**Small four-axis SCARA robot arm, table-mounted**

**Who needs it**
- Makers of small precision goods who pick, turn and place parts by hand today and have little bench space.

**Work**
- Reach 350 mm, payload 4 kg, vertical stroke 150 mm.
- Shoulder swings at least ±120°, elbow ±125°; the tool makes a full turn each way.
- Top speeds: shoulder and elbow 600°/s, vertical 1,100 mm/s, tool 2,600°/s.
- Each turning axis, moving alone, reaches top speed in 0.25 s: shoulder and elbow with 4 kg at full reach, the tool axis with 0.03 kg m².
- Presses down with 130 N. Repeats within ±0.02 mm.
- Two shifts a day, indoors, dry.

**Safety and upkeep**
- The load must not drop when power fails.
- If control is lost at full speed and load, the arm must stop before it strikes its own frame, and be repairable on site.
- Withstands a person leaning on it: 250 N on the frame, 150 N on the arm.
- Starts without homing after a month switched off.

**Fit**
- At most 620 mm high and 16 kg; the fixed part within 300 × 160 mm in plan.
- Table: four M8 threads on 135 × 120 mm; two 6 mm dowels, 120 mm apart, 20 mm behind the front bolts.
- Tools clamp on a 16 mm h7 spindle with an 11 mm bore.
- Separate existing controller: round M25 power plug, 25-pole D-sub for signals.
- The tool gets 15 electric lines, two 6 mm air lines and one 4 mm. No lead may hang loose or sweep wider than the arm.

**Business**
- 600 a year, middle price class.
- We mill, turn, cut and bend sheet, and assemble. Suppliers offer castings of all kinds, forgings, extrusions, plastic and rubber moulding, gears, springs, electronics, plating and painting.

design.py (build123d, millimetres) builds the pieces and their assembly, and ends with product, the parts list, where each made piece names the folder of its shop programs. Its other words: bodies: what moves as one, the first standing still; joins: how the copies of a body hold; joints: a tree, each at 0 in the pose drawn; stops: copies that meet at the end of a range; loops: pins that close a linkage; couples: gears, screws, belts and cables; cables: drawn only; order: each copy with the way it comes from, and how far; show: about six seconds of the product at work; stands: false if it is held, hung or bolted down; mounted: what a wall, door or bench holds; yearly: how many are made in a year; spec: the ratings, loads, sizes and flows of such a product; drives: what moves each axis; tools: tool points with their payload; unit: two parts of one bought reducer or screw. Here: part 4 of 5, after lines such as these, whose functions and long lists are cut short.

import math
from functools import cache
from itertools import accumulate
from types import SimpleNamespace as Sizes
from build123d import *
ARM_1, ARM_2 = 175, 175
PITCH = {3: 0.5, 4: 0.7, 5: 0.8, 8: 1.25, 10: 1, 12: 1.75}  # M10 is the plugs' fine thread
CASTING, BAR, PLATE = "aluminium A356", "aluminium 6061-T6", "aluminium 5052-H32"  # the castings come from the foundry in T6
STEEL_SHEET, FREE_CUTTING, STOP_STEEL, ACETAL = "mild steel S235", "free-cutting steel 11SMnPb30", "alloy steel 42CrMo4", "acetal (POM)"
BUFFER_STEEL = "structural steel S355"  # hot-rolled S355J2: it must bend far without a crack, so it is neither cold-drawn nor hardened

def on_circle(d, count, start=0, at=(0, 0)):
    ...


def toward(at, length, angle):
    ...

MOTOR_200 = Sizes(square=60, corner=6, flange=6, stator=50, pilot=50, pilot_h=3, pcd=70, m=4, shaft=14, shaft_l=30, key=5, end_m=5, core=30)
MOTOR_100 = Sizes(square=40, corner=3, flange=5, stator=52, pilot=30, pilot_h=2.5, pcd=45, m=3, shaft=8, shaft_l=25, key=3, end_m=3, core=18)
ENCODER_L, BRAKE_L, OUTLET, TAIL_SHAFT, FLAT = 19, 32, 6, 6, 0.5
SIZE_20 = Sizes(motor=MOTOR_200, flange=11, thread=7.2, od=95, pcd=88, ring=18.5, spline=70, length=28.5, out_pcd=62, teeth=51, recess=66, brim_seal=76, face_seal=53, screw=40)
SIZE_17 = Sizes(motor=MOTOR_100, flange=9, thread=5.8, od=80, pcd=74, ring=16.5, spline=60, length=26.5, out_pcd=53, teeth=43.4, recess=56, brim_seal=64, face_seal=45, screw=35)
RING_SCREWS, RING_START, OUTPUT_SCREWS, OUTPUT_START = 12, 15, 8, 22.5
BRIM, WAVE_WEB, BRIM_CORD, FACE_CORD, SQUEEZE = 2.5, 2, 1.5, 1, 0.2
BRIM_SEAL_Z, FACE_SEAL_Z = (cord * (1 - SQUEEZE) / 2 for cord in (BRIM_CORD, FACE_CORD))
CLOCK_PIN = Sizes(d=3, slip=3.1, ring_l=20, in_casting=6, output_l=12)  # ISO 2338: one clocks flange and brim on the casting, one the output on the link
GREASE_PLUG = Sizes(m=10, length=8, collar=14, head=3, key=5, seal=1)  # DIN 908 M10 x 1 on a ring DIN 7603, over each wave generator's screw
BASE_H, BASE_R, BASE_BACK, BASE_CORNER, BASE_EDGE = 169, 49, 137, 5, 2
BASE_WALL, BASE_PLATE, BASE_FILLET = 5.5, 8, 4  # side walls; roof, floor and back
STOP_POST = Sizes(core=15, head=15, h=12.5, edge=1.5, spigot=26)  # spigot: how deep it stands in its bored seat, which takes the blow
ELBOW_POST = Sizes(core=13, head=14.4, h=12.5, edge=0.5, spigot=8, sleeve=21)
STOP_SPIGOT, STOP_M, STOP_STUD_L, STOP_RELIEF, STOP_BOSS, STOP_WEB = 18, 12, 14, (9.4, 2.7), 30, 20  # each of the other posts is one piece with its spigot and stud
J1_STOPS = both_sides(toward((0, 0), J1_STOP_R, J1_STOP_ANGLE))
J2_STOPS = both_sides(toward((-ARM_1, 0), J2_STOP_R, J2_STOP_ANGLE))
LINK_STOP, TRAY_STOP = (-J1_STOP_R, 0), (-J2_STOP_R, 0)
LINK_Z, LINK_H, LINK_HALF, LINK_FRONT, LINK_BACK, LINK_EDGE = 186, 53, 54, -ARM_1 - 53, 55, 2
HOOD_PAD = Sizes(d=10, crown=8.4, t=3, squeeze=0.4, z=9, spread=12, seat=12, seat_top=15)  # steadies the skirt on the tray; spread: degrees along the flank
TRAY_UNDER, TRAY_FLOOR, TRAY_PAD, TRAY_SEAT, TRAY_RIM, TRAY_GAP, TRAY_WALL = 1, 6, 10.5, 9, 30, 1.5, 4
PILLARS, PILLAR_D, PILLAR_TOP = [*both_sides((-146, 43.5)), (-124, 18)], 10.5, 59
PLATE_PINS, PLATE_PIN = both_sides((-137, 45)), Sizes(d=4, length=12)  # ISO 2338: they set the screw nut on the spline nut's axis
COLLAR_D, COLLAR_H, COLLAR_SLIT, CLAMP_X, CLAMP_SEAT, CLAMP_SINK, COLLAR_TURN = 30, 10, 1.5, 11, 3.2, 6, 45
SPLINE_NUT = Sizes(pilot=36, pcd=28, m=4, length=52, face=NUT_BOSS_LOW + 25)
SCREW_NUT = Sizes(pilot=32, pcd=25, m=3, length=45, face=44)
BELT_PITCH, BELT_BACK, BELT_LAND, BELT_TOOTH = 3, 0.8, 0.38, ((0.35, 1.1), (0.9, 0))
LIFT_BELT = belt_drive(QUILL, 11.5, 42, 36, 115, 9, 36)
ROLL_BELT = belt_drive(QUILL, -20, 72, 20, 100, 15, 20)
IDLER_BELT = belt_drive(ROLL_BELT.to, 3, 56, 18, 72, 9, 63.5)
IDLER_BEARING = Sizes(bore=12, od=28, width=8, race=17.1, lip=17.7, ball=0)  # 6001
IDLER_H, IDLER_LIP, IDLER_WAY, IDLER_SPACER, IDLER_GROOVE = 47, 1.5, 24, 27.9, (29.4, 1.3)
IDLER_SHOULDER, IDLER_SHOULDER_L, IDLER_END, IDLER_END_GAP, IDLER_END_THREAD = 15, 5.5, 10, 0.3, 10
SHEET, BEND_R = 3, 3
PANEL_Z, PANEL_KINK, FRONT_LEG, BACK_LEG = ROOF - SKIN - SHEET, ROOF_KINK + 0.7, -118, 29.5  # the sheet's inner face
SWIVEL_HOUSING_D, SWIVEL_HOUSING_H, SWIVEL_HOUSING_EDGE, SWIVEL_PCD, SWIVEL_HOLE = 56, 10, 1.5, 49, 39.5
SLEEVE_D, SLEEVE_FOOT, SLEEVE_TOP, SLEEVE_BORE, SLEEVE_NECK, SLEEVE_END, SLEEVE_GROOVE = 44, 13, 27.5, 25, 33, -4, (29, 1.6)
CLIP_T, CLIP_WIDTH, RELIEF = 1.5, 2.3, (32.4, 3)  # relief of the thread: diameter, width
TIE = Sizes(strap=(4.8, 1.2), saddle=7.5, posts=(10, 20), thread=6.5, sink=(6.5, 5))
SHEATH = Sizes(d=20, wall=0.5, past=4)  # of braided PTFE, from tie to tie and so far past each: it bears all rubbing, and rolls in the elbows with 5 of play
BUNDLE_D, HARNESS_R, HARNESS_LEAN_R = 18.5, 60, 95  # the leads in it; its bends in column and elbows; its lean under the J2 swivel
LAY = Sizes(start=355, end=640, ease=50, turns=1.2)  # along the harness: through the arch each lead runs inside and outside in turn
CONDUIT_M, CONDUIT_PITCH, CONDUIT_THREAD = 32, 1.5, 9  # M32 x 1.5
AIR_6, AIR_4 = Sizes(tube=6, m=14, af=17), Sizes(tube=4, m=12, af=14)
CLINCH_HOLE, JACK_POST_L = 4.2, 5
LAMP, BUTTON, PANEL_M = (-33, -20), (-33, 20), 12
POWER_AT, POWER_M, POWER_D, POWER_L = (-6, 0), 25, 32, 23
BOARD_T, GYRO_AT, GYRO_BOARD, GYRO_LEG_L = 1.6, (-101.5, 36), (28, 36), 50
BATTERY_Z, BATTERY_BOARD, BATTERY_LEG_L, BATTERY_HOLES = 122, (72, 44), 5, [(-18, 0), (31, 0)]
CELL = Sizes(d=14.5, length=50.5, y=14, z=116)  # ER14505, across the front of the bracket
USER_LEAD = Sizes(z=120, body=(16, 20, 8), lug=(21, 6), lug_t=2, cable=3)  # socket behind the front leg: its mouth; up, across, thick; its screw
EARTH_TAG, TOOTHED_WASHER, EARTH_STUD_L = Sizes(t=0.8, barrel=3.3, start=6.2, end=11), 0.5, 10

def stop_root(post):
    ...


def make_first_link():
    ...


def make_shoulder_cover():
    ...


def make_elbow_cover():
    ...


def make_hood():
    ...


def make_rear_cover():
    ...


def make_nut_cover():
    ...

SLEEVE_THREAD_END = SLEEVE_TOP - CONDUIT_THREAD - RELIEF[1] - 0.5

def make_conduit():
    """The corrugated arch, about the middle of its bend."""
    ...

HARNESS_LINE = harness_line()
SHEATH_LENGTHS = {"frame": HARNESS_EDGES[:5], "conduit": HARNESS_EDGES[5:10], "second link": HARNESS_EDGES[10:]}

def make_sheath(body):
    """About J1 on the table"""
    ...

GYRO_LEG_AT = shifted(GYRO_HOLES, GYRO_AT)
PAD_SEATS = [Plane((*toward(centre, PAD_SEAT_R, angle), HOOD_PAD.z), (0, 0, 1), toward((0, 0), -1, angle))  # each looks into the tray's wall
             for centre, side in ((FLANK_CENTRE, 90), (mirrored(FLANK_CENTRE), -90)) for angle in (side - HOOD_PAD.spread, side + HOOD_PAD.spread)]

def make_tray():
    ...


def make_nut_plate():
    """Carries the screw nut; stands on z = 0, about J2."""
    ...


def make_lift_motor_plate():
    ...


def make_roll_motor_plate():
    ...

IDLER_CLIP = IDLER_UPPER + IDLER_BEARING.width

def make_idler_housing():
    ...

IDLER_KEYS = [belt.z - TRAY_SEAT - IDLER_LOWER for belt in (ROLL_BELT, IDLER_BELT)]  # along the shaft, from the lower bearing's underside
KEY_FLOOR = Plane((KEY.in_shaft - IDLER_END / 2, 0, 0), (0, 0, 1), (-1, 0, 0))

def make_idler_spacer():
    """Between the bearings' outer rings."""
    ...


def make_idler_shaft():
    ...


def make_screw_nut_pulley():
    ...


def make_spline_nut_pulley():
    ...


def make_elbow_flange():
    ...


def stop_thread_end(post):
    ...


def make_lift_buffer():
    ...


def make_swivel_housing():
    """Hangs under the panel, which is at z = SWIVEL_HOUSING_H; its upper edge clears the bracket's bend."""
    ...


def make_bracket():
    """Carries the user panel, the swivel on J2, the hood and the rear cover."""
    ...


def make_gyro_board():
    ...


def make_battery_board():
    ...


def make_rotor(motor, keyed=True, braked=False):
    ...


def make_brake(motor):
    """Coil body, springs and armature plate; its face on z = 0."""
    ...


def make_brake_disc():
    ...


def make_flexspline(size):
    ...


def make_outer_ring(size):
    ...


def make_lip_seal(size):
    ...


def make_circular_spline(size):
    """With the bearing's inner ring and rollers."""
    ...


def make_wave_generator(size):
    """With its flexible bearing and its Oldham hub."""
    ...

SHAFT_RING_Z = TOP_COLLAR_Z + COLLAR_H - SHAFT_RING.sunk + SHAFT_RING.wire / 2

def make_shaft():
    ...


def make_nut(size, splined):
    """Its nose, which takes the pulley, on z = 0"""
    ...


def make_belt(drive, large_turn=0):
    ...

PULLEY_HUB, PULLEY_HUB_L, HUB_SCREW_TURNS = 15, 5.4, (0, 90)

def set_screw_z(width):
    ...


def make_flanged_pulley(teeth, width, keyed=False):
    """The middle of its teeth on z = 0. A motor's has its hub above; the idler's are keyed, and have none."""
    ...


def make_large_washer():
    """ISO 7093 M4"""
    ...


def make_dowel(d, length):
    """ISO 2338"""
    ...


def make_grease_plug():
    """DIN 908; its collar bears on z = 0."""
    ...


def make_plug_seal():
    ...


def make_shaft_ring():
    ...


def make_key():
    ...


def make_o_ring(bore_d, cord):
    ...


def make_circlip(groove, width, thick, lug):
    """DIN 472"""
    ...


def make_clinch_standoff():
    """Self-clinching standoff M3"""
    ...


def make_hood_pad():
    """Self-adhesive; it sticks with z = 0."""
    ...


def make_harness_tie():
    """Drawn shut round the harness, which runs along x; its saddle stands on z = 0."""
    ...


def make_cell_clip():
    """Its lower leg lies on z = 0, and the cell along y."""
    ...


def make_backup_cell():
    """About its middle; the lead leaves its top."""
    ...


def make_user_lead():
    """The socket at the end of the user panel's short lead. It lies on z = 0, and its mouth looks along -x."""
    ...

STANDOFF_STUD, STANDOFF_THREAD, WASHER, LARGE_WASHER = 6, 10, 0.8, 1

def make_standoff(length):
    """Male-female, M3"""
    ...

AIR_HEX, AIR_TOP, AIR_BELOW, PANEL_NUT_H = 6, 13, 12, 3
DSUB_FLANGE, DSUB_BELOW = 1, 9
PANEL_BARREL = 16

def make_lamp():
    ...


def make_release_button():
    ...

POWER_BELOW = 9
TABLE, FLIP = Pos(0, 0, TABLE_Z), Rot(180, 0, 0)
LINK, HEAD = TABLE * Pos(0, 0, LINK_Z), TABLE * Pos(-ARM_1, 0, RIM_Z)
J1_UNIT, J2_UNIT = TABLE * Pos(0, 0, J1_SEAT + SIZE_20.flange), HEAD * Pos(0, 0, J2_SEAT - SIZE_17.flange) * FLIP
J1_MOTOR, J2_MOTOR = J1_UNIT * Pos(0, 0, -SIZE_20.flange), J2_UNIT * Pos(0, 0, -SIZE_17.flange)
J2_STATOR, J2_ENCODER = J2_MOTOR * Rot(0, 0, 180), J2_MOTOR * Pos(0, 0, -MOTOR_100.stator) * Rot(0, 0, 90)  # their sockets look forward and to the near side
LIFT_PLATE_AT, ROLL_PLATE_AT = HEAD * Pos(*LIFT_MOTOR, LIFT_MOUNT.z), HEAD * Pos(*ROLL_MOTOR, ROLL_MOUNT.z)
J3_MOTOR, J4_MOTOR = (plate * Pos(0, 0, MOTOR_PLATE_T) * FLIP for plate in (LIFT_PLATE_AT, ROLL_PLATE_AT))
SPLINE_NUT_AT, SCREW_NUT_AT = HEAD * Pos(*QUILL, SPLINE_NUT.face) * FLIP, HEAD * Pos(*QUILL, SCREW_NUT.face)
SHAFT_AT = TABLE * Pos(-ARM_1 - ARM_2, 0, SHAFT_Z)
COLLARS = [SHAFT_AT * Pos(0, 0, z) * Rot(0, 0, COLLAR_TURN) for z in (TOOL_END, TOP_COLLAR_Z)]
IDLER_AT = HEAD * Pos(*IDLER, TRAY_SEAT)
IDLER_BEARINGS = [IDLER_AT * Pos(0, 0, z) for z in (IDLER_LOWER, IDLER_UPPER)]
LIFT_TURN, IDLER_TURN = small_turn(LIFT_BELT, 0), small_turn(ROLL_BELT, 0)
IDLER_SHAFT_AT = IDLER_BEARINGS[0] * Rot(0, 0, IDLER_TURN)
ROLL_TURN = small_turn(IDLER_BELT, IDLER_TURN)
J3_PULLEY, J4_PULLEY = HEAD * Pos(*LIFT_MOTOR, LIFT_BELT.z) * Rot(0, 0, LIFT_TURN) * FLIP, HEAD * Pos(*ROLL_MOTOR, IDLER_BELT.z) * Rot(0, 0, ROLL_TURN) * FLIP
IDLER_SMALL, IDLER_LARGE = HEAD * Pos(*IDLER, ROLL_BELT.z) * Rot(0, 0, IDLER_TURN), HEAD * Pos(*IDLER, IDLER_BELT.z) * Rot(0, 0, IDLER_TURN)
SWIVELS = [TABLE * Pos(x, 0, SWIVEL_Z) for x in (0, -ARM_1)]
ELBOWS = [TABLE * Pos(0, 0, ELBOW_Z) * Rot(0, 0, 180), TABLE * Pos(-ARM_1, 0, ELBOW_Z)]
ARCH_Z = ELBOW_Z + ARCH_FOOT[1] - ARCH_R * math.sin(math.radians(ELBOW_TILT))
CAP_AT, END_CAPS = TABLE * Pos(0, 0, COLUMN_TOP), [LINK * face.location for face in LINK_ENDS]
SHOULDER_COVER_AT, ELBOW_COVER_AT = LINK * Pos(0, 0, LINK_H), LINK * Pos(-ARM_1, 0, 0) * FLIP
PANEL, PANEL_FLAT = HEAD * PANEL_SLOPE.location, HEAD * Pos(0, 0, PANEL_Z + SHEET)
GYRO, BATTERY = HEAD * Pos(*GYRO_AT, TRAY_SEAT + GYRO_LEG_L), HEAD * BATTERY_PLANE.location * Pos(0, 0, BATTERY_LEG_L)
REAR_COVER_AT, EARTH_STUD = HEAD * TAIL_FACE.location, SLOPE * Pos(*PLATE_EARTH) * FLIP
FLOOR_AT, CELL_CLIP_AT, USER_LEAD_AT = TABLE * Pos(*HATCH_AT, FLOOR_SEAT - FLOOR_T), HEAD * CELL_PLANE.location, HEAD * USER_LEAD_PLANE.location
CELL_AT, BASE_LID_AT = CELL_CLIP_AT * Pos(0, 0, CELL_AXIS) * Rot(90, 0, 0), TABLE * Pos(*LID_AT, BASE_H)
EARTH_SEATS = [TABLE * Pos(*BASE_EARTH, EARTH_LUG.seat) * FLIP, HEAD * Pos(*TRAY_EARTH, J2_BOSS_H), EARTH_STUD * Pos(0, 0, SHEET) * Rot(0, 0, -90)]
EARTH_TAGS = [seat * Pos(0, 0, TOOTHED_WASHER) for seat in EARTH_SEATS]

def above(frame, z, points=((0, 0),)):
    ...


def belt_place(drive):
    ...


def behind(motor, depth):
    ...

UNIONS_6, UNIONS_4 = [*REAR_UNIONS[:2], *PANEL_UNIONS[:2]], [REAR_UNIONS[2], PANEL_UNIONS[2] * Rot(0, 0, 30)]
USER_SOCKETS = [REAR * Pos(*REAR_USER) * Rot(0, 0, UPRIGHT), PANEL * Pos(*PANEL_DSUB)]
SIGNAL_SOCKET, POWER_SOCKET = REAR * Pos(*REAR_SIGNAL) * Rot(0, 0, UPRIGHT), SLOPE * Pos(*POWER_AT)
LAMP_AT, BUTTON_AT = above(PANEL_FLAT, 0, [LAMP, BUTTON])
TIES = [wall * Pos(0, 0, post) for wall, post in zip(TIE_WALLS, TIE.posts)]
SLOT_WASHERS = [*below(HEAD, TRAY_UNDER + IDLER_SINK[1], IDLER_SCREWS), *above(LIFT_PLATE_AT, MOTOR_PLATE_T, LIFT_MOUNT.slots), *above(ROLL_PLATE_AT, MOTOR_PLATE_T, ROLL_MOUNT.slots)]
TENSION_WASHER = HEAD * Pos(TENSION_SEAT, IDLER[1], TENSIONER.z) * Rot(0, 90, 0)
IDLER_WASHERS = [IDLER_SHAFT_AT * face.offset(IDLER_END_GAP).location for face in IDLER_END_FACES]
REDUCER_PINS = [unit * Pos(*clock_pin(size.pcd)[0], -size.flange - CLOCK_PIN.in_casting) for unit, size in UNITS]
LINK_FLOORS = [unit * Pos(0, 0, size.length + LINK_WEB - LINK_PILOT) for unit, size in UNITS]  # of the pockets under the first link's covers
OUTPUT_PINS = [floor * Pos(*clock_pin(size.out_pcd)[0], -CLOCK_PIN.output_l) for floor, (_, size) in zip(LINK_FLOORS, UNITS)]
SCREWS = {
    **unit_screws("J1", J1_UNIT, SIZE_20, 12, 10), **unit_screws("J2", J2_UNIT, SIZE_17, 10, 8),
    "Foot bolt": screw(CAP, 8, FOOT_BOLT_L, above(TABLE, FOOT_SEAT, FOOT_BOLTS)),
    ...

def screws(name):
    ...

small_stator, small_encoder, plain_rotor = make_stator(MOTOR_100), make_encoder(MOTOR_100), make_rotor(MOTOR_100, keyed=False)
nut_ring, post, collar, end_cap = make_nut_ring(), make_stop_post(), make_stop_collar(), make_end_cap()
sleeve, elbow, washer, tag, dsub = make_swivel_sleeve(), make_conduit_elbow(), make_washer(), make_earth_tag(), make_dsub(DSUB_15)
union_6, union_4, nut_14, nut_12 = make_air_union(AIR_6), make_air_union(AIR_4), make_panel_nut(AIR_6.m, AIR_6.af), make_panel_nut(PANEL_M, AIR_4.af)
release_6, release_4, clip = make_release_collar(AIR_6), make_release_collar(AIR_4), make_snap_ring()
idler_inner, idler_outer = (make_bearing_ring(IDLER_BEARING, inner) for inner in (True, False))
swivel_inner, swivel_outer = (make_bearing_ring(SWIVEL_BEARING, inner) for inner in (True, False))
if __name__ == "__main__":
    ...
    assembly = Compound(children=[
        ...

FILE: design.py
        J1_UNIT * Pos(0, 0, SIZE_20.length - FACE_SEAL_Z) * make_o_ring(SIZE_20.face_seal, FACE_CORD),  # J1 face O-ring-1

        LINK * make_first_link(),  # First link-1
        *[place * make_dowel(CLOCK_PIN.d, CLOCK_PIN.ring_l) for place in REDUCER_PINS],  # Reducer pin
        *[place * make_dowel(CLOCK_PIN.d, CLOCK_PIN.output_l) for place in OUTPUT_PINS],  # Output pin
        *[place * make_plug_seal() for place in LINK_FLOORS],  # Plug seal
        *[place * Pos(0, 0, GREASE_PLUG.seal) * make_grease_plug() for place in LINK_FLOORS],  # Grease plug
        *[place * end_cap for place in END_CAPS],  # End cap
        SHOULDER_COVER_AT * make_shoulder_cover(),  # Shoulder cover-1
        ELBOW_COVER_AT * make_elbow_cover(),  # Elbow cover-1

        J2_MOTOR * make_elbow_flange(),  # Elbow flange-1
        J2_STATOR * small_stator,  # J2 stator-1
        J2_MOTOR * Pos(0, 0, FACE_SEAL_Z) * make_o_ring(MOTOR_100.pilot, FACE_CORD),  # J2 motor O-ring-1
        J2_MOTOR * make_rotor(MOTOR_100),  # J2 rotor-1
        J2_ENCODER * small_encoder,  # J2 encoder-1
        J2_UNIT * make_flexspline(SIZE_17),  # J2 flexspline-1
        J2_UNIT * make_outer_ring(SIZE_17),  # J2 bearing ring-1
        J2_UNIT * make_lip_seal(SIZE_17),  # J2 lip seal-1
        J2_UNIT * make_circular_spline(SIZE_17),  # J2 circular spline-1
        J2_UNIT * make_wave_generator(SIZE_17),  # J2 wave generator-1
        J2_UNIT * Pos(0, 0, -BRIM_SEAL_Z) * make_o_ring(SIZE_17.brim_seal, BRIM_CORD),  # J2 brim O-ring-1
        J2_UNIT * Pos(0, 0, SIZE_17.length - FACE_SEAL_Z) * make_o_ring(SIZE_17.face_seal, FACE_CORD),  # J2 face O-ring-1

        HEAD * make_tray(),  # Tray-1
        HEAD * make_hood(),  # Hood-1
        *[HEAD * seat.location * make_hood_pad() for seat in PAD_SEATS],  # Hood pad
        REAR_COVER_AT * make_rear_cover(),  # Rear cover-1
        HEAD * make_nut_cover(),  # Nut cover-1
        HEAD * Pos(0, 0, PILLAR_TOP) * make_nut_plate(),  # Nut plate-1
        *[place * make_dowel(PLATE_PIN.d, PLATE_PIN.length) for place in above(HEAD, PILLAR_TOP - PLATE_PIN.length / 2, PLATE_PINS)],  # Nut plate pin
        HEAD * make_bracket(),  # Bracket-1
        SHAFT_AT * make_shaft(),  # Shaft-1
        *[place * collar for place in COLLARS],  # Stop collar
        SHAFT_AT * Pos(0, 0, SHAFT_RING_Z) * Rot(0, 0, COLLAR_TURN) * make_shaft_ring(),  # Shaft ring-1
        SCREW_NUT_AT * Pos(0, 0, SCREW_NUT.length) * make_lift_buffer(),  # Lift buffer-1
        SCREW_NUT_AT * nut_ring,  # Screw nut ring-1
        SCREW_NUT_AT * make_nut(SCREW_NUT, False),  # Screw nut-1
        SCREW_NUT_AT * FLIP * make_screw_nut_pulley(),  # Screw nut pulley-1
        SPLINE_NUT_AT * nut_ring,  # Spline nut ring-1
        SPLINE_NUT_AT * make_nut(SPLINE_NUT, True),  # Spline nut-1
        SPLINE_NUT_AT * FLIP * make_spline_nut_pulley(),  # Spline nut pulley-1

        LIFT_PLATE_AT * make_lift_motor_plate(),  # Lift motor plate-1
        J3_MOTOR * small_stator,  # J3 stator-1
        J3_MOTOR * Rot(0, 0, -LIFT_TURN) * make_rotor(MOTOR_100, keyed=False, braked=True),  # J3 rotor-1
        behind(J3_MOTOR, MOTOR_100.stator) * make_brake(MOTOR_100),  # J3 brake-1
        behind(J3_MOTOR, MOTOR_100.stator) * make_brake_disc(),  # J3 brake disc-1
        behind(J3_MOTOR, MOTOR_100.stator + BRAKE_L) * small_encoder,  # J3 encoder-1
        J3_PULLEY * make_flanged_pulley(LIFT_BELT.small, LIFT_BELT.width),  # J3 pulley-1
        belt_place(LIFT_BELT) * make_belt(LIFT_BELT),  # Lift belt-1

        ROLL_PLATE_AT * make_roll_motor_plate(),  # Roll motor plate-1
        J4_MOTOR * small_stator,  # J4 stator-1
        J4_MOTOR * Rot(0, 0, -ROLL_TURN) * plain_rotor,  # J4 rotor-1
        behind(J4_MOTOR, MOTOR_100.stator) * small_encoder,  # J4 encoder-1

        J4_PULLEY * make_flanged_pulley(IDLER_BELT.small, IDLER_BELT.width),  # J4 pulley-1
        belt_place(IDLER_BELT) * make_belt(IDLER_BELT, IDLER_TURN),  # Idler belt-1
        IDLER_AT * make_idler_housing(),  # Idler housing-1
        IDLER_SHAFT_AT * make_idler_shaft(),  # Idler shaft-1
        *[IDLER_SHAFT_AT * KEY_FLOOR.location * Pos(z, 0) * make_key() for z in IDLER_KEYS],  # Idler key
        *[place * idler_inner for place in IDLER_BEARINGS],  # Idler inner ring
        *[place * idler_outer for place in IDLER_BEARINGS],  # Idler outer ring
        IDLER_BEARINGS[0] * Pos(0, 0, IDLER_BEARING.width) * make_idler_spacer(),  # Idler spacer-1
        IDLER_AT * Pos(0, 0, IDLER_CLIP) * make_circlip(IDLER_GROOVE[0], 2.9, 1.2, 4.8),  # Idler circlip-1
        IDLER_LARGE * make_flanged_pulley(IDLER_BELT.large, IDLER_BELT.width, keyed=True),  # Large idler pulley-1
        IDLER_SMALL * make_flanged_pulley(ROLL_BELT.small, ROLL_BELT.width, keyed=True),  # Small idler pulley-1
        belt_place(ROLL_BELT) * make_belt(ROLL_BELT),  # Roll belt-1
        *[place * make_large_washer() for place in IDLER_WASHERS],  # Idler washer
        *[place * washer for place in [*SLOT_WASHERS, TENSION_WASHER]],  # Slot washer

        *[place * make_standoff(GYRO_LEG_L) for place in above(HEAD, TRAY_SEAT, GYRO_LEG_AT)],  # Gyro leg
        GYRO * make_gyro_board(),  # Gyro board-1
        *[place * make_clinch_standoff() for place in above(BATTERY, -BATTERY_LEG_L - SHEET, BATTERY_HOLES)],  # Battery board leg
        *[place * make_harness_tie() for place in TIES],  # Harness tie
        TIES[0] * FLIP * make_standoff(TIE.posts[0]),  # Tie post-1
        TIES[1] * FLIP * make_standoff(TIE.posts[1]),  # Long tie post-1
        CELL_AT * make_backup_cell(),  # Backup cell-1
        CELL_CLIP_AT * make_cell_clip(),  # Cell clip-1
        USER_LEAD_AT * make_user_lead(),  # User lead-1
        BATTERY * make_battery_board(),  # Battery board-1
        LAMP_AT * make_lamp(),  # Lamp-1
        LAMP_AT * nut_12,  # Lamp nut-1
        BUTTON_AT * make_release_button(),  # Brake release button-1

        HEAD * Pos(0, 0, PANEL_Z - SWIVEL_HOUSING_H) * make_swivel_housing(),  # Swivel housing-1
        *[place * swivel_inner for place in SWIVELS],  # Swivel inner ring
        *[place * swivel_outer for place in SWIVELS],  # Swivel outer ring
        *[place * sleeve for place in SWIVELS],  # Swivel sleeve
        *[place * Pos(0, 0, -CLIP_T) * clip for place in SWIVELS],  # Swivel snap ring
        *[place * elbow for place in ELBOWS],  # Conduit elbow
        TABLE * Pos(-ARM_1 / 2, 0, ARCH_Z) * make_conduit(),  # Conduit-1
        TABLE * make_sheath("frame"),  # Column sheath-1
        TABLE * make_sheath("conduit"),  # Arch sheath-1
        TABLE * make_sheath("second link"),  # Head sheath-1

        *[place * piece for place, piece in screws("J1 motor screw")],  # J1 motor screw
        *[place * piece for place, piece in screws("J1 ring screw")],  # J1 ring screw
        *[place * piece for place, piece in screws("J1 wave screw")],  # J1 wave screw
        *[place * piece for place, piece in screws("J1 output screw")],  # J1 output screw
        *[place * piece for place, piece in screws("J2 motor screw")],  # J2 motor screw
        *[place * piece for place, piece in screws("J2 ring screw")],  # J2 ring screw
        *[place * piece for place, piece in screws("J2 wave screw")],  # J2 wave screw
        *[place * piece for place, piece in screws("J2 output screw")],  # J2 output screw
        *[place * piece for place, piece in screws("Foot bolt")],  # Foot bolt
        *[place * piece for place, piece in screws("Column screw")],  # Column screw
        *[place * piece for place, piece in screws("Cap front screw")],  # Cap front screw
        *[place * piece for place, piece in screws("Cap rear screw")],  # Cap rear screw
        *[place * piece for place, piece in screws("Rear plate screw")],  # Rear plate screw
        *[place * piece for place, piece in screws("Power plate screw")],  # Power plate screw
        *[place * piece for place, piece in screws("Earth screw")],  # Earth screw
        *[place * piece for place, piece in screws("Floor screw")],  # Floor screw
        *[place * piece for place, piece in screws("Lid screw")],  # Lid screw
        *[place * piece for place, piece in screws("End cap screw")],  # End cap screw
        *[place * piece for place, piece in screws("Cover screw")],  # Cover screw
        *[place * piece for place, piece in screws("Screw nut screw")],  # Screw nut screw
        *[place * piece for place, piece in screws("Spline nut screw")],  # Spline nut screw
        *[place * piece for place, piece in screws("Lift pulley screw")],  # Lift pulley screw
        *[place * piece for place, piece in screws("Roll pulley screw")],  # Roll pulley screw
        *[place * piece for place, piece in screws("Pillar screw")],  # Pillar screw
        *[place * piece for place, piece in screws("Sunk pillar screw")],  # Sunk pillar screw
        *[place * piece for place, piece in screws("Slot screw")],  # Slot screw
        *[place * piece for place, piece in screws("Tension screw")],  # Tension screw
        *[place * piece for place, piece in screws("Idler screw")],  # Idler screw
        *[place * piece for place, piece in screws("Belt motor screw")],  # Belt motor screw
        *[place * piece for place, piece in screws("Flat screw")],  # Flat screw
        *[place * piece for place, piece in screws("Hub screw")],  # Hub screw
        *[place * piece for place, piece in screws("Collar clamp screw")],  # Collar clamp screw
        *[place * piece for place, piece in screws("Collar set screw")],  # Collar set screw
        *[place * piece for place, piece in screws("Gyro screw")],  # Gyro screw
        *[place * piece for place, piece in screws("Battery board screw")],  # Battery board screw
        *[place * piece for place, piece in screws("Bracket screw")],  # Bracket screw
        *[place * piece for place, piece in screws("Swivel screw")],  # Swivel screw
        *[place * piece for place, piece in screws("Tie screw")],  # Tie screw
        *[place * piece for place, piece in screws("Cell clip screw")],  # Cell clip screw
        *[place * piece for place, piece in screws("User lead screw")],  # User lead screw
        *[place * piece for place, piece in screws("Hood screw")],  # Hood screw
        *[place * piece for place, piece in screws("Rear cover screw")],  # Rear cover screw
        *[place * piece for place, piece in screws("Nut cover screw")],  # Nut cover screw
        *[place * piece for place, piece in screws("Blanking screw")],  # Blanking screw
    ])


# ================================================================ Harness
FORE, AFT, RISE, FALL, FAR, NEAR = (-1, 0, 0), (1, 0, 0), (0, 0, 1), (0, 0, -1), (0, 1, 0), (0, -1, 0)
PLUG_AXIS, TRUNK_PLUG_H, STATION_STEP = BOARD_T + 2.4, BOARD_T + 8, 25
LANES = {"J2": 0, "J3": 38, "air 2": 86, "air 3": 131, "earth": 157, "user": -136, "air 1": -86, "J4": -38}  # round the trunk, at the bracket's tie: degrees from the front
BATTERY_PLUGS = {  # on the battery board: up, across, the way that the lead leaves
    "trunk": (-31, 0, RISE), "button": (27, 22, FAR), "J3": (12.5, 22, FAR), "brake": (2, 22, FAR), "gyro": (-7.5, 22, FAR), "cell": (-18, 22, FAR),
    "lamp": (27, -22, NEAR), "J4": (11, -22, NEAR), "J2": (-12, -22, NEAR)}
GYRO_PLUG = (10.4, 0)


def point(frame, at=(0, 0, 0)):
    return [round(v, 2) for v in (frame * Pos(*at)).position]


def heading(frame, way=RISE):
    return [round(v, 4) for v in ((frame * Pos(*way)).position - frame.position).normalized()]


def via(body, frame, at, way):
    return [body, point(frame, at), heading(frame, way)]


def in_base(*stations):
    return [via("frame", TABLE, station[:3], station[3]) for station in stations]


def in_head(*stations):
    return [via("second link", HEAD, station[:3], station[3]) for station in stations]


def lay(run):
    """The bundle's turn at this run, against that at the bracket's tie. It sets in and dies away gently."""
    ramp = lambda u: max(u, 0) + max(0, LAY.ease / 2 - abs(u)) ** 2 / (2 * LAY.ease)
    return 360 * LAY.turns * ((ramp(run - LAY.start) - ramp(run - LAY.end)) / (LAY.end - LAY.start) - 1)


@cache
def harness_at(run):
    share = min(max(run / HARNESS_LINE.length, 0), 1)
    return HARNESS_LINE @ share, HARNESS_LINE % share


def harness_stations():
    """Body and run of the points that the leads are drawn through."""
    run = 0
    yield "frame", run
    for body, edges in SHEATH_LENGTHS.items():
        for edge in edges:
            count = math.ceil(edge.length / STATION_STEP)
            yield from ((body, run + edge.length * k / count) for k in range(1, count + 1) if edge.length > SHEATH.past)
            run += edge.length


def lane(name, d):
    """One lead's way in the sheath: up the column, through the conduit and down into the hood. The trunk runs in the middle."""
    def place(run):
        at, way = harness_at(run)
        out, y = toward((0, 0), (BUNDLE_D - d) / 2, LANES[name] + lay(run)) if name in LANES else (0, 0)
        return Vector(at.X + out * way.Y, y, at.Y - out * way.X)
    return [via(body, TABLE, place(run), place(run + 0.5) - place(run - 0.5)) for body, run in harness_stations()]


def from_rear(socket_at, depth, front, y, z):
    """From a socket of the rear plate, round inside the base and through its window into the column."""
    start = via("frame", socket_at, (0, 0, -depth), FALL)
    _, start_y, low = Vector(start[1]) - TABLE.position
    return [start, *in_base((front, (start_y + y) / 2, (z + low) / 2, RISE), (BASE_BACK - BASE_PLATE, y, z, AFT), (BASE_BACK + BASE_PLATE - 2, y, z, AFT))]


def into_base(y, z):
    return in_base((BASE_BACK + BASE_PLATE, y, z, FORE), (BASE_BACK - BASE_PLATE, y, z, FORE))


def from_power(u, v):
    return via("frame", POWER_SOCKET, (u, v, -POWER_BELOW), FALL)


def to_union(union):
    return via("second link", union, (0, 0, -AIR_BELOW), RISE)


def from_board(plug, pole=0, inside=0):
    up, across, way = BATTERY_PLUGS[plug]
    return via("second link", BATTERY, (up + pole, across - inside * way[1], PLUG_AXIS), way)


def reverse(station):
    body, at, way = station
    return [body, at, [-v for v in way]]


def to_outlet(motor, depth, body="second link", size=MOTOR_100):
    return via(body, motor, (size.square / 2 + OUTLET, 0, -depth), FORE)


def to_earth(body, tag):
    return via(body, tag, (EARTH_TAG.end, 0, EARTH_TAG.barrel / 2), FORE)


def cable(d, finish, *through):
    return {"d": d, "finish": finish, "through": list(through)}


def two_leads(plug, place, side, spread):
    return [cable(1.5, finish, from_board(plug, pole * spread), *in_head((0, side * 33, 153 + 1.5 * pole, (-1, -side * 0.2, 0.2)), (-17.5, side * 27.5, 157 + pole, (-1, -side * 0.3, 0.3))),
                  via("second link", place, (0, 2 * pole, -PANEL_BARREL), RISE))
            for pole, finish in ((1, "red plastic"), (-1, "black plastic"))]


MOTOR_LEAD, SIGNAL_LEAD, EARTH_LEAD = "black rubber", "grey plastic", "green plastic"
SOCKET_X = MOTOR_100.square / 2 + OUTLET / 2
CABLES = [
    cable(4.5, MOTOR_LEAD, from_power(-8.5, 4), *into_base(-4.5, 104), *in_base((88.5, -16.5, 106.5, (-1, 0, 0.2))), to_outlet(J1_MOTOR, 41, "frame", MOTOR_200)),  # J1 power
    cable(4, SIGNAL_LEAD, via("frame", SIGNAL_SOCKET, (0, 12, -DSUB_BELOW), FALL), to_outlet(J1_MOTOR, MOTOR_200.stator + 10, "frame", MOTOR_200)),  # J1 encoder
    cable(2.5, EARTH_LEAD, from_power(-9, -2), *into_base(2, 99), *in_base((106, 16, 80, (-0.2, 0.4, -1)), (103.5, 24, 57.5, (-0.1, 0.2, -1)), (101, 26, 38, (-0.2, 0, -1))),
          to_earth("frame", EARTH_TAGS[0])),  # earth of the base
    cable(2.5, EARTH_LEAD, from_power(-8, -5), *in_base((153, 14, 116, (0.1, 0.3, 1))), *lane("earth", 2.5),
          *in_head((6, 13, 92, (0.2, 1, -0.6)), (10, 28.5, 72, (0.1, 0.3, -1)), (10.5, 33, 47.5, (-0.1, 0.1, -1))), to_earth("second link", EARTH_TAGS[1])),  # earth of the tray
    cable(2.5, EARTH_LEAD, from_power(-1.5, -6.5), *in_base((147.5, -9, 98.5, (0, -1, -0.1)), (166.5, -23.5, 105.5, (1, 0, 0.4)), (185.5, -10, 117, (0.3, 1, 0.3))),
          to_earth("frame", EARTH_TAGS[2])),  # earth of the power plate
    cable(4.5, MOTOR_LEAD, from_power(1.5, 9.5), *in_base((168, -10.5, 116.5, (-0.1, -0.1, 1)), (171, -10, 128, (0.7, 0.3, 1))), *lane("J2", 4.5),
          *in_head((-25, 2.5, 81, (0, -0.2, -1))), via("second link", J2_STATOR, (SOCKET_X, 0, 2 - MOTOR_100.stator), RISE)),  # J2 power
    cable(4.5, MOTOR_LEAD, from_power(5.5, 6), *in_base((170.5, -5.5, 121, (0, 0.1, 1)), (174.5, -4.5, 131, (0.9, 0.1, 1))), *lane("J3", 4.5),
          *in_head((-20.5, 15, 93.5, (-1, 1, -0.6))), to_outlet(J3_MOTOR, 43)),  # J3 power
    cable(4.5, MOTOR_LEAD, from_power(-3.5, 8.5), *in_base((164, -8.5, 112, (-0.3, 0, 1)), (163.5, -8.5, 120.5, (0.2, 0, 1))), *lane("J4", 4.5),
          *in_head((-16, -8, 100.5, (-0.6, -0.7, -1)), (-22.5, -16, 96, (-0.8, -1, 0)), (-28.5, -24.5, 100.5, (-0.5, -0.8, 1))), via("second link", J4_MOTOR, (SOCKET_X, 4, -34), FALL)),  # J4 power
    cable(6, SIGNAL_LEAD, *from_rear(SIGNAL_SOCKET * Pos(0, -8), DSUB_BELOW, 87.5, 0, 110), *in_base((154.5, -1, 113, (1, -0.1, 0.6)), (161, -0.5, 117.5, (1, 0.3, 0.8))), *lane("trunk", 6),
          *in_head((-5, 0, 101.5, (0.6, 0, -1))), via("second link", BATTERY, (*BATTERY_PLUGS["trunk"][:2], TRUNK_PLUG_H), FALL)),  # signal trunk
    cable(5, SIGNAL_LEAD, *from_rear(USER_SOCKETS[0] * Pos(0, 4), DSUB_BELOW, 73.5, 6, 120), *in_base((156.5, 6, 123, (1, 0, 0.6))), *lane("user", 5),
          *in_head((6.5, -18.5, 88, (0.2, -1, -0.5)), (-16.5, -48.5, 81.5, (-1, -0.2, 0.2)), (-70, -46, 88.5, (-1, 0.4, 0)), (-101, -19, 91, (-0.5, 1, 0.3)), (FRONT_LEG + USER_LEAD.body[2] / 2, USER_LEAD.cable, 118, RISE)),
          via("second link", USER_LEAD_AT, (6, -USER_LEAD.cable, USER_LEAD.body[2] / 2), AFT)),  # user lines
    cable(5, SIGNAL_LEAD, via("second link", USER_LEAD_AT, (USER_LEAD.body[0], -USER_LEAD.cable, USER_LEAD.body[2] / 2), AFT), via("second link", USER_SOCKETS[1], (0, 0, -DSUB_BELOW), RISE)),  # their short lead to the panel
    cable(6, "white plastic", *from_rear(UNIONS_6[0], AIR_BELOW, 82, -5, 117.5), *in_base((151.5, -4, 119, (1, 0.2, 0.4))), *lane("air 1", 6),
          *in_head((-8, -14.5, 94, (-0.1, -1, -0.9)), (-13.5, -31.5, 88, (-0.5, -1, 0.1)), (-26, -47.5, 102, (-0.4, -0.3, 1)), (-26, -37, 145, (-0.4, 0.9, 1)), (-61, -12.5, 159.5, (-1, 0.1, 0.5))), to_union(UNIONS_6[2])),  # air 1
    cable(6, "blue plastic", *from_rear(UNIONS_6[1], AIR_BELOW, 98, 5.5, 113.5), *in_base((153, 6, 113, (1, 0.1, -0.1)), (169, 6, 117.5, (1, -0.1, 0.8))), *lane("air 2", 6),
          *in_head((-9.5, 13, 96, (-0.3, 1, -1)), (-19, 34.5, 89.5, (-0.5, 1, 0.3)), (-26, 48, 103.5, (-0.2, 0.3, 1)), (-28.5, 25, 152, (-1, -1, 0.8)), (-61, 11, 159.5, (-1, 0, 0.5))), to_union(UNIONS_6[3])),  # air 2
    cable(4, "blue plastic", *from_rear(UNIONS_4[0], AIR_BELOW, 97.5, 6.5, 103), *in_base((165.5, 18, 112, (0.8, 0.2, 1))), *lane("air 3", 4),
          *in_head((-3.5, 23, 87, (-0.4, 1, -0.4)), (-32, 47, 90.5, (-1, 0.3, 0.4)), (-65, 49.5, 105.5, (-1, -0.2, 0.4)), (-88.5, 24.5, 134, (0, -1, 0.6))), to_union(UNIONS_4[1])),  # air 3
    cable(3, SIGNAL_LEAD, from_board("J2"), *in_head((11.5, -35, 106, (-1, -0.3, -0.5)), (-0.5, -28.5, 93, (-0.1, 0.8, -1))), via("second link", J2_ENCODER, (SOCKET_X, 0, 2 - ENCODER_L), RISE)),  # J2 encoder
    cable(3, SIGNAL_LEAD, from_board("J3"), *in_head((-3, 37.5, 139.5, (-1, -0.3, 0.2)), (-19.5, 29, 142, (-1, -0.5, 0.1))), to_outlet(J3_MOTOR, MOTOR_100.stator + BRAKE_L + 10)),  # J3 encoder
    cable(3, SIGNAL_LEAD, from_board("J4"), *in_head((1, -38, 136.5, (-1, 0.2, 0.1))), to_outlet(J4_MOTOR, MOTOR_100.stator + 10)),  # J4 encoder
    cable(3, MOTOR_LEAD, from_board("brake"), *in_head((-9, 36, 122.5, (-1, -0.4, 0))), to_outlet(J3_MOTOR, MOTOR_100.stator + 21)),  # brake
    cable(3, SIGNAL_LEAD, from_board("gyro"), *in_head((-4, 42.5, 108.5, (-1, 0.1, -0.2)), (-44, 44.5, 104, (-1, 0.2, -0.1)), (-82.5, 43, 88.5, (-0.5, -0.3, -1))),
          via("second link", GYRO, (*GYRO_PLUG, PLUG_AXIS), FALL)),  # gyro
    cable(2, "red plastic", via("second link", CELL_AT, (0, 0, CELL.length / 2), RISE), *in_head((-123.5, 47.5, 114, (1, 0.3, -0.3)), (-57, 47.5, 111.5, (1, -0.1, -0.2)), (-5.5, 39.5, 108.5, (1, -0.1, -0.1))),
          reverse(from_board("cell")), reverse(from_board("cell", inside=3))),  # backup cell, two cores
    *two_leads("lamp", LAMP_AT, -1, 2), *two_leads("button", BUTTON_AT, 1, 1),
]


# ================================================================ Product
def made(folder, material, finish):
    return {"folder": folder, "material": material, "finish": finish}


def bought(name, material, finish, grams, **more):
    return {"bought": name, "material": material, "finish": finish, "grams": grams, **more}


def thread(male, d, start, end, pitch=None):
    return {"male": male, "d": d, "pitch": pitch or PITCH[d], "from": list(start), "to": list(end)}


def hole_circle(m, points, z0, z1):
    return [thread(False, m, (round(x, 3), round(y, 3), z0), (round(x, 3), round(y, 3), z1)) for x, y in points]


def barrel(m, pitch, length):
    return [thread(True, m, (0, 0, 0), (0, 0, -length), pitch)]


def servo(axis, name, motor, grams, keyed):
    end = hole_circle(motor.end_m, [(0, 0)], motor.shaft_l, motor.shaft_l - 12)
    return {f"{axis} stator": bought(name, "aluminium, iron and copper", "black paint", grams[0]),
            f"{axis} rotor": bought(name, "steel", "ground steel", grams[1], **({"threads": end} if keyed else {})),
            f"{axis} encoder": bought(name, "PBT", "dark grey plastic", grams[2])}


def reducer(axis, name, size, ring_finish, grams):
    return {f"{axis} flexspline": bought(name, "alloy steel", ring_finish, grams[0]),
            f"{axis} bearing ring": bought(name, "bearing steel", ring_finish, grams[1]),
            f"{axis} lip seal": bought(name, "rubber NBR", "black rubber", 2),
            f"{axis} circular spline": bought(name, "bearing steel", "ground steel", grams[2], threads=hole_circle(4, on_circle(size.out_pcd, OUTPUT_SCREWS, OUTPUT_START), size.length, size.length - 10)),
            f"{axis} wave generator": bought(name, "steel", "ground steel", grams[3]),
            f"{axis} motor O-ring": {"bought": f"ORING {size.motor.pilot}x{FACE_CORD}"},
            f"{axis} brim O-ring": {"bought": f"ORING {size.brim_seal}x{BRIM_CORD}"}, f"{axis} face O-ring": {"bought": f"ORING {size.face_seal}x{FACE_CORD}"}}


def bought_belt(drive, grams):
    return bought(f"timing belt GT 3 mm, glass cord, {drive.width} wide, endless, {drive.teeth * BELT_PITCH} long, {drive.teeth} teeth", "rubber", "black rubber", grams, flexible=True)


def bought_pulley(teeth, width, material, grams, keyed=False):
    name = f"flanged timing pulley GT 3 mm, {teeth} teeth, for a belt of {width}"
    if keyed:
        return bought(f"{name}, no hub, bore {IDLER_END} with keyway", material, material, grams)
    ends = [[(*(round(v, 3) for v in toward((0, 0), d / 2, turn)), set_screw_z(width)) for d in (PULLEY_HUB, MOTOR_100.shaft)] for turn in HUB_SCREW_TURNS]
    return bought(f"{name}, bore {MOTOR_100.shaft}, two set screws M3", material, material, grams, threads=[thread(False, 3, *pair) for pair in ends])


def bought_standoff(length, grams, material="steel", finish="zinc steel"):
    return bought(f"male-female hexagon standoff M3 x {length} + {STANDOFF_STUD}, {material}", material, finish, grams,
                  threads=barrel(3, None, STANDOFF_STUD) + hole_circle(3, [(0, 0)], length, length - min(STANDOFF_THREAD, length - 1.5)))


def stop_threads(points, face, way, post):
    return hole_circle(STOP_M, points, face + way * post.spigot, face + way * stop_root(post))


def made_stop(folder, post, steel=STOP_STEEL):
    return {**made(folder, steel, "blackened steel"), "threads": [thread(True, STOP_M, (0, 0, stop_thread_end(post)), (0, 0, -stop_root(post)))]}


def bought_nut(m, pitch, af, grams, sold_with=None):
    return bought(sold_with or f"panel nut M{m} x {pitch}, hexagon {af}", "brass", "nickel", grams, threads=[thread(False, m, (0, 0, -SHEET), (0, 0, -SHEET - PANEL_NUT_H), pitch)])


PAINT, COVER, HOOD = "#d6d7da paint", "#d6d7da plastic", "#f2f3f6 plastic"
SERVO_100 = "AC servo motor 100 W 200 V 0.9 A 0.32 N m, class F 155 C, 40 square, 17-bit absolute encoder 5 V"
BRAKED_SERVO = f"{SERVO_100}, shaft 8 with flat, spring-applied brake 0.32 N m 24 V 7 W"
# The spline nut is matched to its shaft, and its retainer keeps the balls in while the shaft is slid in; the screw nut never leaves the shaft
BALL_SCREW, BALL_SPLINE = "ball screw spline shaft 16 x 16 x 340, hollow, with rotary ball screw nut", "rotary ball spline nut 16 with ball retainer and support bearing, supplied matched to that shaft"
SWIVEL_NAME, LAMP_NAME = "thin section ball bearing 30 x 42 x 7, shielded", "dome indicator lamp M12, red LED 24 V 20 mA, with its nut"
CONDUIT_SET = "corrugated conduit 34, polyamide, cut to length, with two elbow fittings M32 x 1.5"
SHEATH_NAME = "braided PTFE cable sleeving, 20 outside, 0.5 wall, one length of 750"

PIECES = {
    "Base": {**made("base", CASTING, PAINT), "threads": stop_threads(J1_STOPS, BASE_H, -1, STOP_POST)}, "Column": made("column", CASTING, PAINT), "Column cap": made("column_cap", BAR, PAINT),
    "First link": {**made("first_link", CASTING, PAINT), "threads": stop_threads(J2_STOPS, LINK_H, -1, STOP_POST)},
    "Tray": {**made("tray", CASTING, "aluminium"), "threads": stop_threads([TRAY_STOP], 0, 1, ELBOW_POST)},
    "Floor plate": made("floor_plate", STEEL_SHEET, "zinc steel"), "Base lid": made("base_lid", STEEL_SHEET, PAINT),
    "Hood": made("hood", "ABS", HOOD), "Rear cover": made("rear_cover", "ABS", HOOD), "Nut cover": made("nut_cover", "ABS", HOOD), "End cap": made("end_cap", "ABS", COVER),
    "Shoulder cover": made("shoulder_cover", "ABS", COVER), "Elbow cover": made("elbow_cover", "ABS", COVER),
    "Shoulder flange": made("shoulder_flange", BAR, "aluminium"), "Elbow flange": made("elbow_flange", BAR, "aluminium"),
    "Nut plate": made("nut_plate", BAR, "aluminium"), "Idler housing": made("idler_housing", BAR, "aluminium"), "Idler shaft": made("idler_shaft", "steel C45", "steel"),
    "Idler spacer": made("idler_spacer", BAR, "aluminium"),
    "Screw nut pulley": made("screw_nut_pulley", BAR, "aluminium"), "Spline nut pulley": made("spline_nut_pulley", BAR, "aluminium"),
    "Lift motor plate": made("lift_motor_plate", PLATE, "aluminium"), "Roll motor plate": made("roll_motor_plate", PLATE, "aluminium"),
    "Bracket": made("bracket", STEEL_SHEET, "zinc steel"), "Rear plate": made("rear_plate", STEEL_SHEET, PAINT), "Power plate": made("power_plate", STEEL_SHEET, "zinc steel"),
    "Swivel housing": made("swivel_housing", BAR, "aluminium"),
    "Swivel sleeve": {**made("swivel_sleeve", ACETAL, "black plastic"), "threads": [thread(False, CONDUIT_M, (0, 0, SLEEVE_TOP), (0, 0, SLEEVE_THREAD_END), CONDUIT_PITCH)]},
    "Stop collar": made("stop_collar", FREE_CUTTING, "nickel"), "Lift buffer": made("lift_buffer", "TPU", "black rubber"),
    "Stop post": made_stop("stop_post", STOP_POST), "Buffer post": made("buffer_post", BUFFER_STEEL, "blackened steel"), "Elbow buffer post": made_stop("elbow_buffer_post", ELBOW_POST),
    "Elbow stop post": made_stop("elbow_stop_post", STOP_POST, BUFFER_STEEL),
    "Stop sleeve": made("stop_sleeve", "TPU", "black rubber"), "Elbow stop sleeve": made("elbow_stop_sleeve", "TPU", "black rubber"),
    "Gyro board": made("gyro_board", "FR4", "green"), "Battery board": made("battery_board", "FR4", "green"),

    **servo("J1", "AC servo motor 200 W 200 V 1.6 A 0.64 N m, class F 155 C, 60 square, 17-bit absolute encoder 5 V, keyed shaft 14 with oil seal", MOTOR_200, (580, 170, 70), True),
    **servo("J2", f"{SERVO_100}, keyed shaft 8 with oil seal", MOTOR_100, (320, 80, 40), True),
    **servo("J3", BRAKED_SERVO, MOTOR_100, (320, 85, 40), False), **servo("J4", f"{SERVO_100}, shaft 8 with flat", MOTOR_100, (320, 80, 40), False),
    "J3 brake": bought(BRAKED_SERVO, "steel and copper", "black paint", 200), "J3 brake disc": bought(BRAKED_SERVO, "friction material", "dark grey plastic", 10),
    **reducer("J1", "strain wave reducer unit, hat type, size 20, 50 to 1, with crossed roller bearing and Oldham hub", SIZE_20, "ground steel", (85, 310, 330, 100)),
    **reducer("J2", "strain wave reducer unit, hat type, size 17, 50 to 1, with crossed roller bearing and Oldham hub", SIZE_17, "blackened steel", (60, 200, 225, 70)),
    "Shaft": bought(BALL_SCREW, "bearing steel", "polished steel", 270), "Screw nut ring": bought(BALL_SCREW, "bearing steel", "ground steel", 160),
    "Screw nut": bought(BALL_SCREW, "bearing steel", "ground steel", 190, threads=hole_circle(SCREW_NUT.m, on_circle(SCREW_NUT.pcd, 6), 0, 8)),
    "Spline nut ring": bought(BALL_SPLINE, "bearing steel", "ground steel", 160),
    "Spline nut": bought(BALL_SPLINE, "bearing steel", "ground steel", 230, threads=hole_circle(SPLINE_NUT.m, on_circle(SPLINE_NUT.pcd, 6), 0, 8)),
    "Shaft ring": bought("round wire snap ring DIN 7993 A16, on a shaft 16, wire 1.6", "spring steel", "steel, oiled", 0.73, flexible=True),
    "Reducer pin": {"bought": f"ISO2338 {CLOCK_PIN.d}x{CLOCK_PIN.ring_l}"}, "Output pin": {"bought": f"ISO2338 {CLOCK_PIN.d}x{CLOCK_PIN.output_l}"},
    "Nut plate pin": {"bought": f"ISO2338 {PLATE_PIN.d}x{PLATE_PIN.length}"},
    "Grease plug": bought("screw plug DIN908 M10x1, steel, hexagon socket 5", STEEL_SHEET, "zinc steel", 7.3, threads=barrel(GREASE_PLUG.m, None, GREASE_PLUG.length)),
    "Plug seal": bought("flat sealing ring DIN 7603 10 x 14 x 1, copper, for M10", "copper, annealed", "copper", 0.64),
    "Lift belt": bought_belt(LIFT_BELT, 7), "Roll belt": bought_belt(ROLL_BELT, 10), "Idler belt": bought_belt(IDLER_BELT, 5),
    "J3 pulley": bought_pulley(LIFT_BELT.small, LIFT_BELT.width, "aluminium", 31), "J4 pulley": bought_pulley(IDLER_BELT.small, IDLER_BELT.width, "aluminium", 8),

    "Large idler pulley": bought_pulley(IDLER_BELT.large, IDLER_BELT.width, "aluminium", 73, keyed=True),
    "Small idler pulley": bought_pulley(ROLL_BELT.small, ROLL_BELT.width, "steel", 25, keyed=True),
    "Idler key": bought("parallel key DIN6885 A 3 x 3 x 10, steel C45", "steel C45", "bright steel", 0.66),
    "Idler washer": bought("large or penny washer ISO7093 M4, 12 x 1, zinc steel", "mild steel", "zinc steel", 0.77),
    "Column pin": bought("slotted spring pin ISO 8752 4 x 16, heavy duty, 11.24 kN", "spring steel", "oiled spring steel", 0.9),
    "Idler inner ring": {"bought": "BEARING 6001"}, "Idler outer ring": {"bought": "BEARING 6001"},
    "Buffer circlip": bought("bore circlip DIN 472 30 x 1.2, groove 31.4 x 1.3", "spring steel", "blackened spring steel", 2, flexible=True),
    "Idler circlip": bought("bore circlip DIN 472 28 x 1.2, groove 29.4 x 1.3", "spring steel", "blackened spring steel", 1.8, flexible=True),
    "Swivel inner ring": bought(SWIVEL_NAME, "bearing steel", "ground steel", 13), "Swivel outer ring": bought(SWIVEL_NAME, "bearing steel", "ground steel", 12),
    "Swivel snap ring": bought("flat shaft snap ring SW 30 x 1.5, groove 29 x 1.6", "spring steel", "blackened spring steel", 2.6, flexible=True),
    "Conduit elbow": bought(CONDUIT_SET, "PA6", "black plastic", 55, threads=barrel(CONDUIT_M, CONDUIT_PITCH, CONDUIT_THREAD)),
    "Conduit": bought(CONDUIT_SET, "PA6", "black plastic", 25),
    **{f"{name} sheath": bought(SHEATH_NAME, "PTFE", "white plastic", grams, flexible=True) for name, grams in (("Column", 16), ("Arch", 10), ("Head", 3))},
    "Gyro leg": bought_standoff(GYRO_LEG_L, 10), "Tie post": bought_standoff(TIE.posts[0], 2), "Long tie post": bought_standoff(TIE.posts[1], 4),
    "Battery board leg": {"bought": f"STANDOFF M3x{SHEET + BATTERY_LEG_L}"}, "Jack post": bought_standoff(JACK_POST_L, 1.2, "brass", "nickel"),
    "Hood pad": {"bought": f"FOOT {HOOD_PAD.d}x{HOOD_PAD.t}"}, "Harness tie": bought("cable tie 4.8 wide on a saddle with a bush M3", "PA6", "white plastic", 2, threads=hole_circle(3, [(0, 0)], 0, TIE.thread)),
    "Backup cell": bought("lithium thionyl chloride cell ER14505, 3.6 V 2.7 Ah, 85 C, not rechargeable, with lead and JST XH plug", "steel", "#5a3f8f plastic", 19),
    "Cell clip": bought("nylon P-clip 14 mm, 12 wide, M5, black", "PA6", "black plastic", 1.5, flexible=True),
    "User lead": bought("keyed wire-to-wire socket, 16 poles at 2 mm, 30 V 1 A, with screw lug", "PA6", "white plastic", 3),
    "Power socket": bought("circular panel connector M25, 14 poles, 250 V 10 A", "PA6", "black plastic", 30, threads=barrel(POWER_M, 1.5, POWER_BELOW)),
    "Signal socket": bought("D-sub connector, 25 poles", "steel", "nickel", 14), "User socket": bought("D-sub connector, 15 poles", "steel", "nickel", 10),
    "Air union 6": bought("push-in bulkhead union for tube 6", "brass", "nickel", 22, threads=barrel(AIR_6.m, 1, AIR_BELOW)),
    "Air union 4": bought("push-in bulkhead union for tube 4", "brass", "nickel", 16, threads=barrel(AIR_4.m, 1, AIR_BELOW)),
    "White release ring": bought("push-in bulkhead union for tube 6", "POM", "white plastic", 0.6), "Blue release ring": bought("push-in bulkhead union for tube 6", "POM", "#1f74c8 plastic", 0.6),
    "Small release ring": bought("push-in bulkhead union for tube 4", "POM", "#1f74c8 plastic", 0.5),
    "Power socket nut": bought_nut(POWER_M, 1.5, 30, 7), "Panel nut M14": bought_nut(AIR_6.m, 1, AIR_6.af, 2.4), "Panel nut M12": bought_nut(PANEL_M, 1, AIR_4.af, 1.4),
    "Lamp": bought(LAMP_NAME, "PC", "#c8401e plastic", 6, threads=barrel(PANEL_M, 1, PANEL_BARREL)), "Lamp nut": bought_nut(PANEL_M, 1, AIR_4.af, 1.4, LAMP_NAME),
    "Brake release button": bought("momentary push button 24 V 2 A, M12", "stainless steel", "stainless steel", 9, threads=barrel(PANEL_M, 1, PANEL_BARREL)),
    "Earth tag": bought("crimp ring terminal M4, bare, 1.5 mm2", "copper, tinned", "tin", 0.6), "Earth washer": bought("serrated lock washer DIN 6798 A 4.3", "spring steel", "zinc steel", 0.15),
    "Earth stud": {"bought": f"STUD M4x{EARTH_STUD_L}"}, "Earth nut": {"bought": "ISO4032 M4"}, "Slot washer": {"bought": "ISO7089 M4"},
    **{name: {"bought": f"{size.standard} M{size.m}x{size.length}", **({"finish": "zinc steel"} if size.bright else {})} for name, size in SCREWS.items()},
}


def copies(*names):
    """A name gives its only copy, or all copies of a screw; (name, first, last) picks some."""
    found = []
    for name in names:
        name, first, last = name if isinstance(name, tuple) else (name, 1, len(SCREWS[name].places) if name in SCREWS else 1)
        found += [f"{name}-{k}" for k in range(first, last + 1)]
    return found


def one(name, k):
    return name, k, k


def put(way, travel, *names):
    return {"put": copies(*names), "from": list(way), "travel": travel}


def first(*names):
    return {"put": copies(*names)}


def drive(name, start=1, end=None):
    size = SCREWS[name]
    return put(heading(size.places[start - 1]), size.length + 2, (name, start, end or len(size.places)))


def group(name, way, travel, *steps):
    return [{"group": name, "steps": list(steps)}, {"put": [f"@{name}"], "from": list(way), "travel": travel}]


def motor_parts(axis):
    return f"{axis} stator", f"{axis} rotor", f"{axis} encoder"


def joint_drive(k, flange, out):
    """Motor and flange go into their seat, over the pin; the reducer goes on the flange's spigot and is bolted down."""
    axis = f"J{k}"
    unit = [f"{axis} {part}" for part in ("flexspline", "bearing ring", "lip seal", "circular spline", "wave generator")]
    return [put(out, 25, one("Reducer pin", k)),
            *group(f"{axis} motor", out, 110, first(*motor_parts(axis)), put(out, 35, f"{axis} motor O-ring"), put(out, 35, flange), drive(f"{axis} motor screw"), put(out, 25, f"{axis} brim O-ring")),
            put(out, 30, *unit), drive(f"{axis} ring screw"), drive(f"{axis} wave screw"), put(out, 5, f"{axis} face O-ring")]


def output_steps(k, way):
    return [drive(f"J{k} output screw"), put(way, 40, one("Plug seal", k)), put(way, 45, one("Grease plug", k))]


def stop_steps(name):
    return [put(RISE, stop_root(STOP_POST) + 2, (name, 1, 2))]


def buffer_steps(name, sleeve, post, root, *between):
    """The sleeve is stretched over the post's lip."""
    return [put(FALL, root + 2, name), *between, put(FALL, post.h + 2, sleeve)]


def earth_steps(k):
    way = heading(EARTH_SEATS[k - 1])
    return [put(way, 10, one("Earth washer", k)), put(way, 10, one("Earth tag", k))]


def union_steps(frame, six, four):
    """The three air unions of one plate."""
    front, back = heading(frame), heading(frame, FALL)
    return [put(front, 15, one("Air union 6", six), one("White release ring", four)), put(front, 15, one("Air union 6", six + 1), one("Blue release ring", four)),
            put(front, 15, one("Air union 4", four), one("Small release ring", four)), put(back, 12, ("Panel nut M14", six, six + 1), one("Panel nut M12", four))]


def swivel_bearing(k, way):
    return put(way, 10, one("Swivel inner ring", k), one("Swivel outer ring", k))


def swivel_steps(k):
    return [put(RISE, 20, one("Swivel sleeve", k)), put(FALL, 8, one("Swivel snap ring", k))]


def tie_group(k, post):
    return {"group": f"tie {k}", "steps": [first(one("Harness tie", k)), put(heading(TIES[k - 1], FALL), 8, post)]}


def collar_steps(k, way, *between):
    return [put(way, 45, one("Stop collar", k)), *between, drive("Collar clamp screw", k, k), drive("Collar set screw", k, k)]


def laid_in(name):
    return {"put": copies(name), "in_place": "wound"}


def idler_pulley_steps(name, k, way):
    return [put(way, 25, name), put(way, 5, one("Idler washer", k)), drive("Idler screw", k, k)]


def slot_steps(start, end):
    """The screws are tightened once the belt is tensioned."""
    return [put(heading(SLOT_WASHERS[start - 1]), 8, ("Slot washer", start, end)), drive("Slot screw", start, end)]


UNDER_PANEL = [[-20, 0, 0], [0, -45, 0]]  # between the bracket's legs, and out to the side

HEAD_STEPS = [
    first("Tray"), *joint_drive(2, "Elbow flange", FALL), *buffer_steps("Elbow buffer post", "Elbow stop sleeve", ELBOW_POST, stop_root(ELBOW_POST)), drive("Blanking screw"),
    *[put(heading(seat.location, FALL), 5, one("Hood pad", k)) for k, seat in enumerate(PAD_SEATS, 1)],
    *earth_steps(2), drive("Earth screw", 2, 2),
    put(FALL, 60, "Spline nut", "Spline nut ring"), drive("Spline nut screw"), put(RISE, 20, "Spline nut pulley"), drive("Roll pulley screw"),
    put(RISE, 10, ("Nut plate pin", 1, 2), ("Gyro leg", 1, 4)), laid_in("Roll belt"),
    *group("idler", RISE, 70,  # it stands forward until the belt is round its pulley
           first("Idler housing"),
           *group("idler shaft", RISE, 50, first("Idler shaft"), put(FALL, 35, one("Idler inner ring", 1), one("Idler outer ring", 1)),
                  put(RISE, 40, "Idler spacer"), put(RISE, 40, one("Idler inner ring", 2), one("Idler outer ring", 2))),
           put(RISE, 25, "Idler circlip"), put(heading(IDLER_SHAFT_AT, FORE), 3, ("Idler key", 1, 2)), *idler_pulley_steps("Small idler pulley", 1, FALL)),
    put(AFT, 5, one("Slot washer", 9)), drive("Tension screw"), *slot_steps(1, 2), laid_in("Lift belt"),
    *group("screw head", RISE, 170,  # the shaft slides down through the spline nut
           first("Nut plate"), put(RISE, 160, "Shaft", "Screw nut", "Screw nut ring"), drive("Screw nut screw"), put(FALL, 135, "Screw nut pulley"), drive("Lift pulley screw"),
           put(RISE, 180, "Lift buffer")),
    drive("Pillar screw"), drive("Sunk pillar screw"),
    *group("J3 drive", RISE, 70, first(*motor_parts("J3"), "J3 brake", "J3 brake disc"), put(FALL, 30, "Lift motor plate"), drive("Belt motor screw", 1, 4), put(FALL, 25, "J3 pulley"),
           drive("Flat screw", 1, 1), drive("Hub screw", 1, 1)),
    *slot_steps(3, 5), *idler_pulley_steps("Large idler pulley", 2, RISE), laid_in("Idler belt"),
    *group("J4 drive", RISE, 90, first(*motor_parts("J4")), put(FALL, 30, "Roll motor plate"), drive("Belt motor screw", 5, 8), put(FALL, 25, "J4 pulley"),
           drive("Flat screw", 2, 2), drive("Hub screw", 2, 2)),
    *slot_steps(6, 8), put(RISE, 10, "Gyro board"), drive("Gyro screw"),
    *group("panel", RISE, 130,
           first("Bracket"), put(AFT, 10, ("Battery board leg", 1, 2)),
           *group("swivel", FALL, 15, first("Swivel housing"), swivel_bearing(2, RISE)), drive("Swivel screw"), *swivel_steps(2), *union_steps(PANEL, 3, 2),
           put(heading(PANEL), 12, one("User socket", 2)), put(heading(PANEL), 8, ("Jack post", 5, 6)), put(AFT, 10, "User lead"), drive("User lead screw"),
           put(RISE, 20, "Lamp", "Brake release button"), put(FALL, 16, "Lamp nut", one("Panel nut M12", 3)),
           put(FORE, 5, "Battery board"), {"put": copies("Battery board screw"), "path": UNDER_PANEL},
           tie_group(2, "Long tie post"), {"put": ["@tie 2"], "from": list(FORE), "travel": 25}, drive("Tie screw", 2, 2)),
    drive("Bracket screw"), *group("cell", FORE, 15, first("Cell clip"), put(FAR, 40, "Backup cell")), drive("Cell clip screw"),
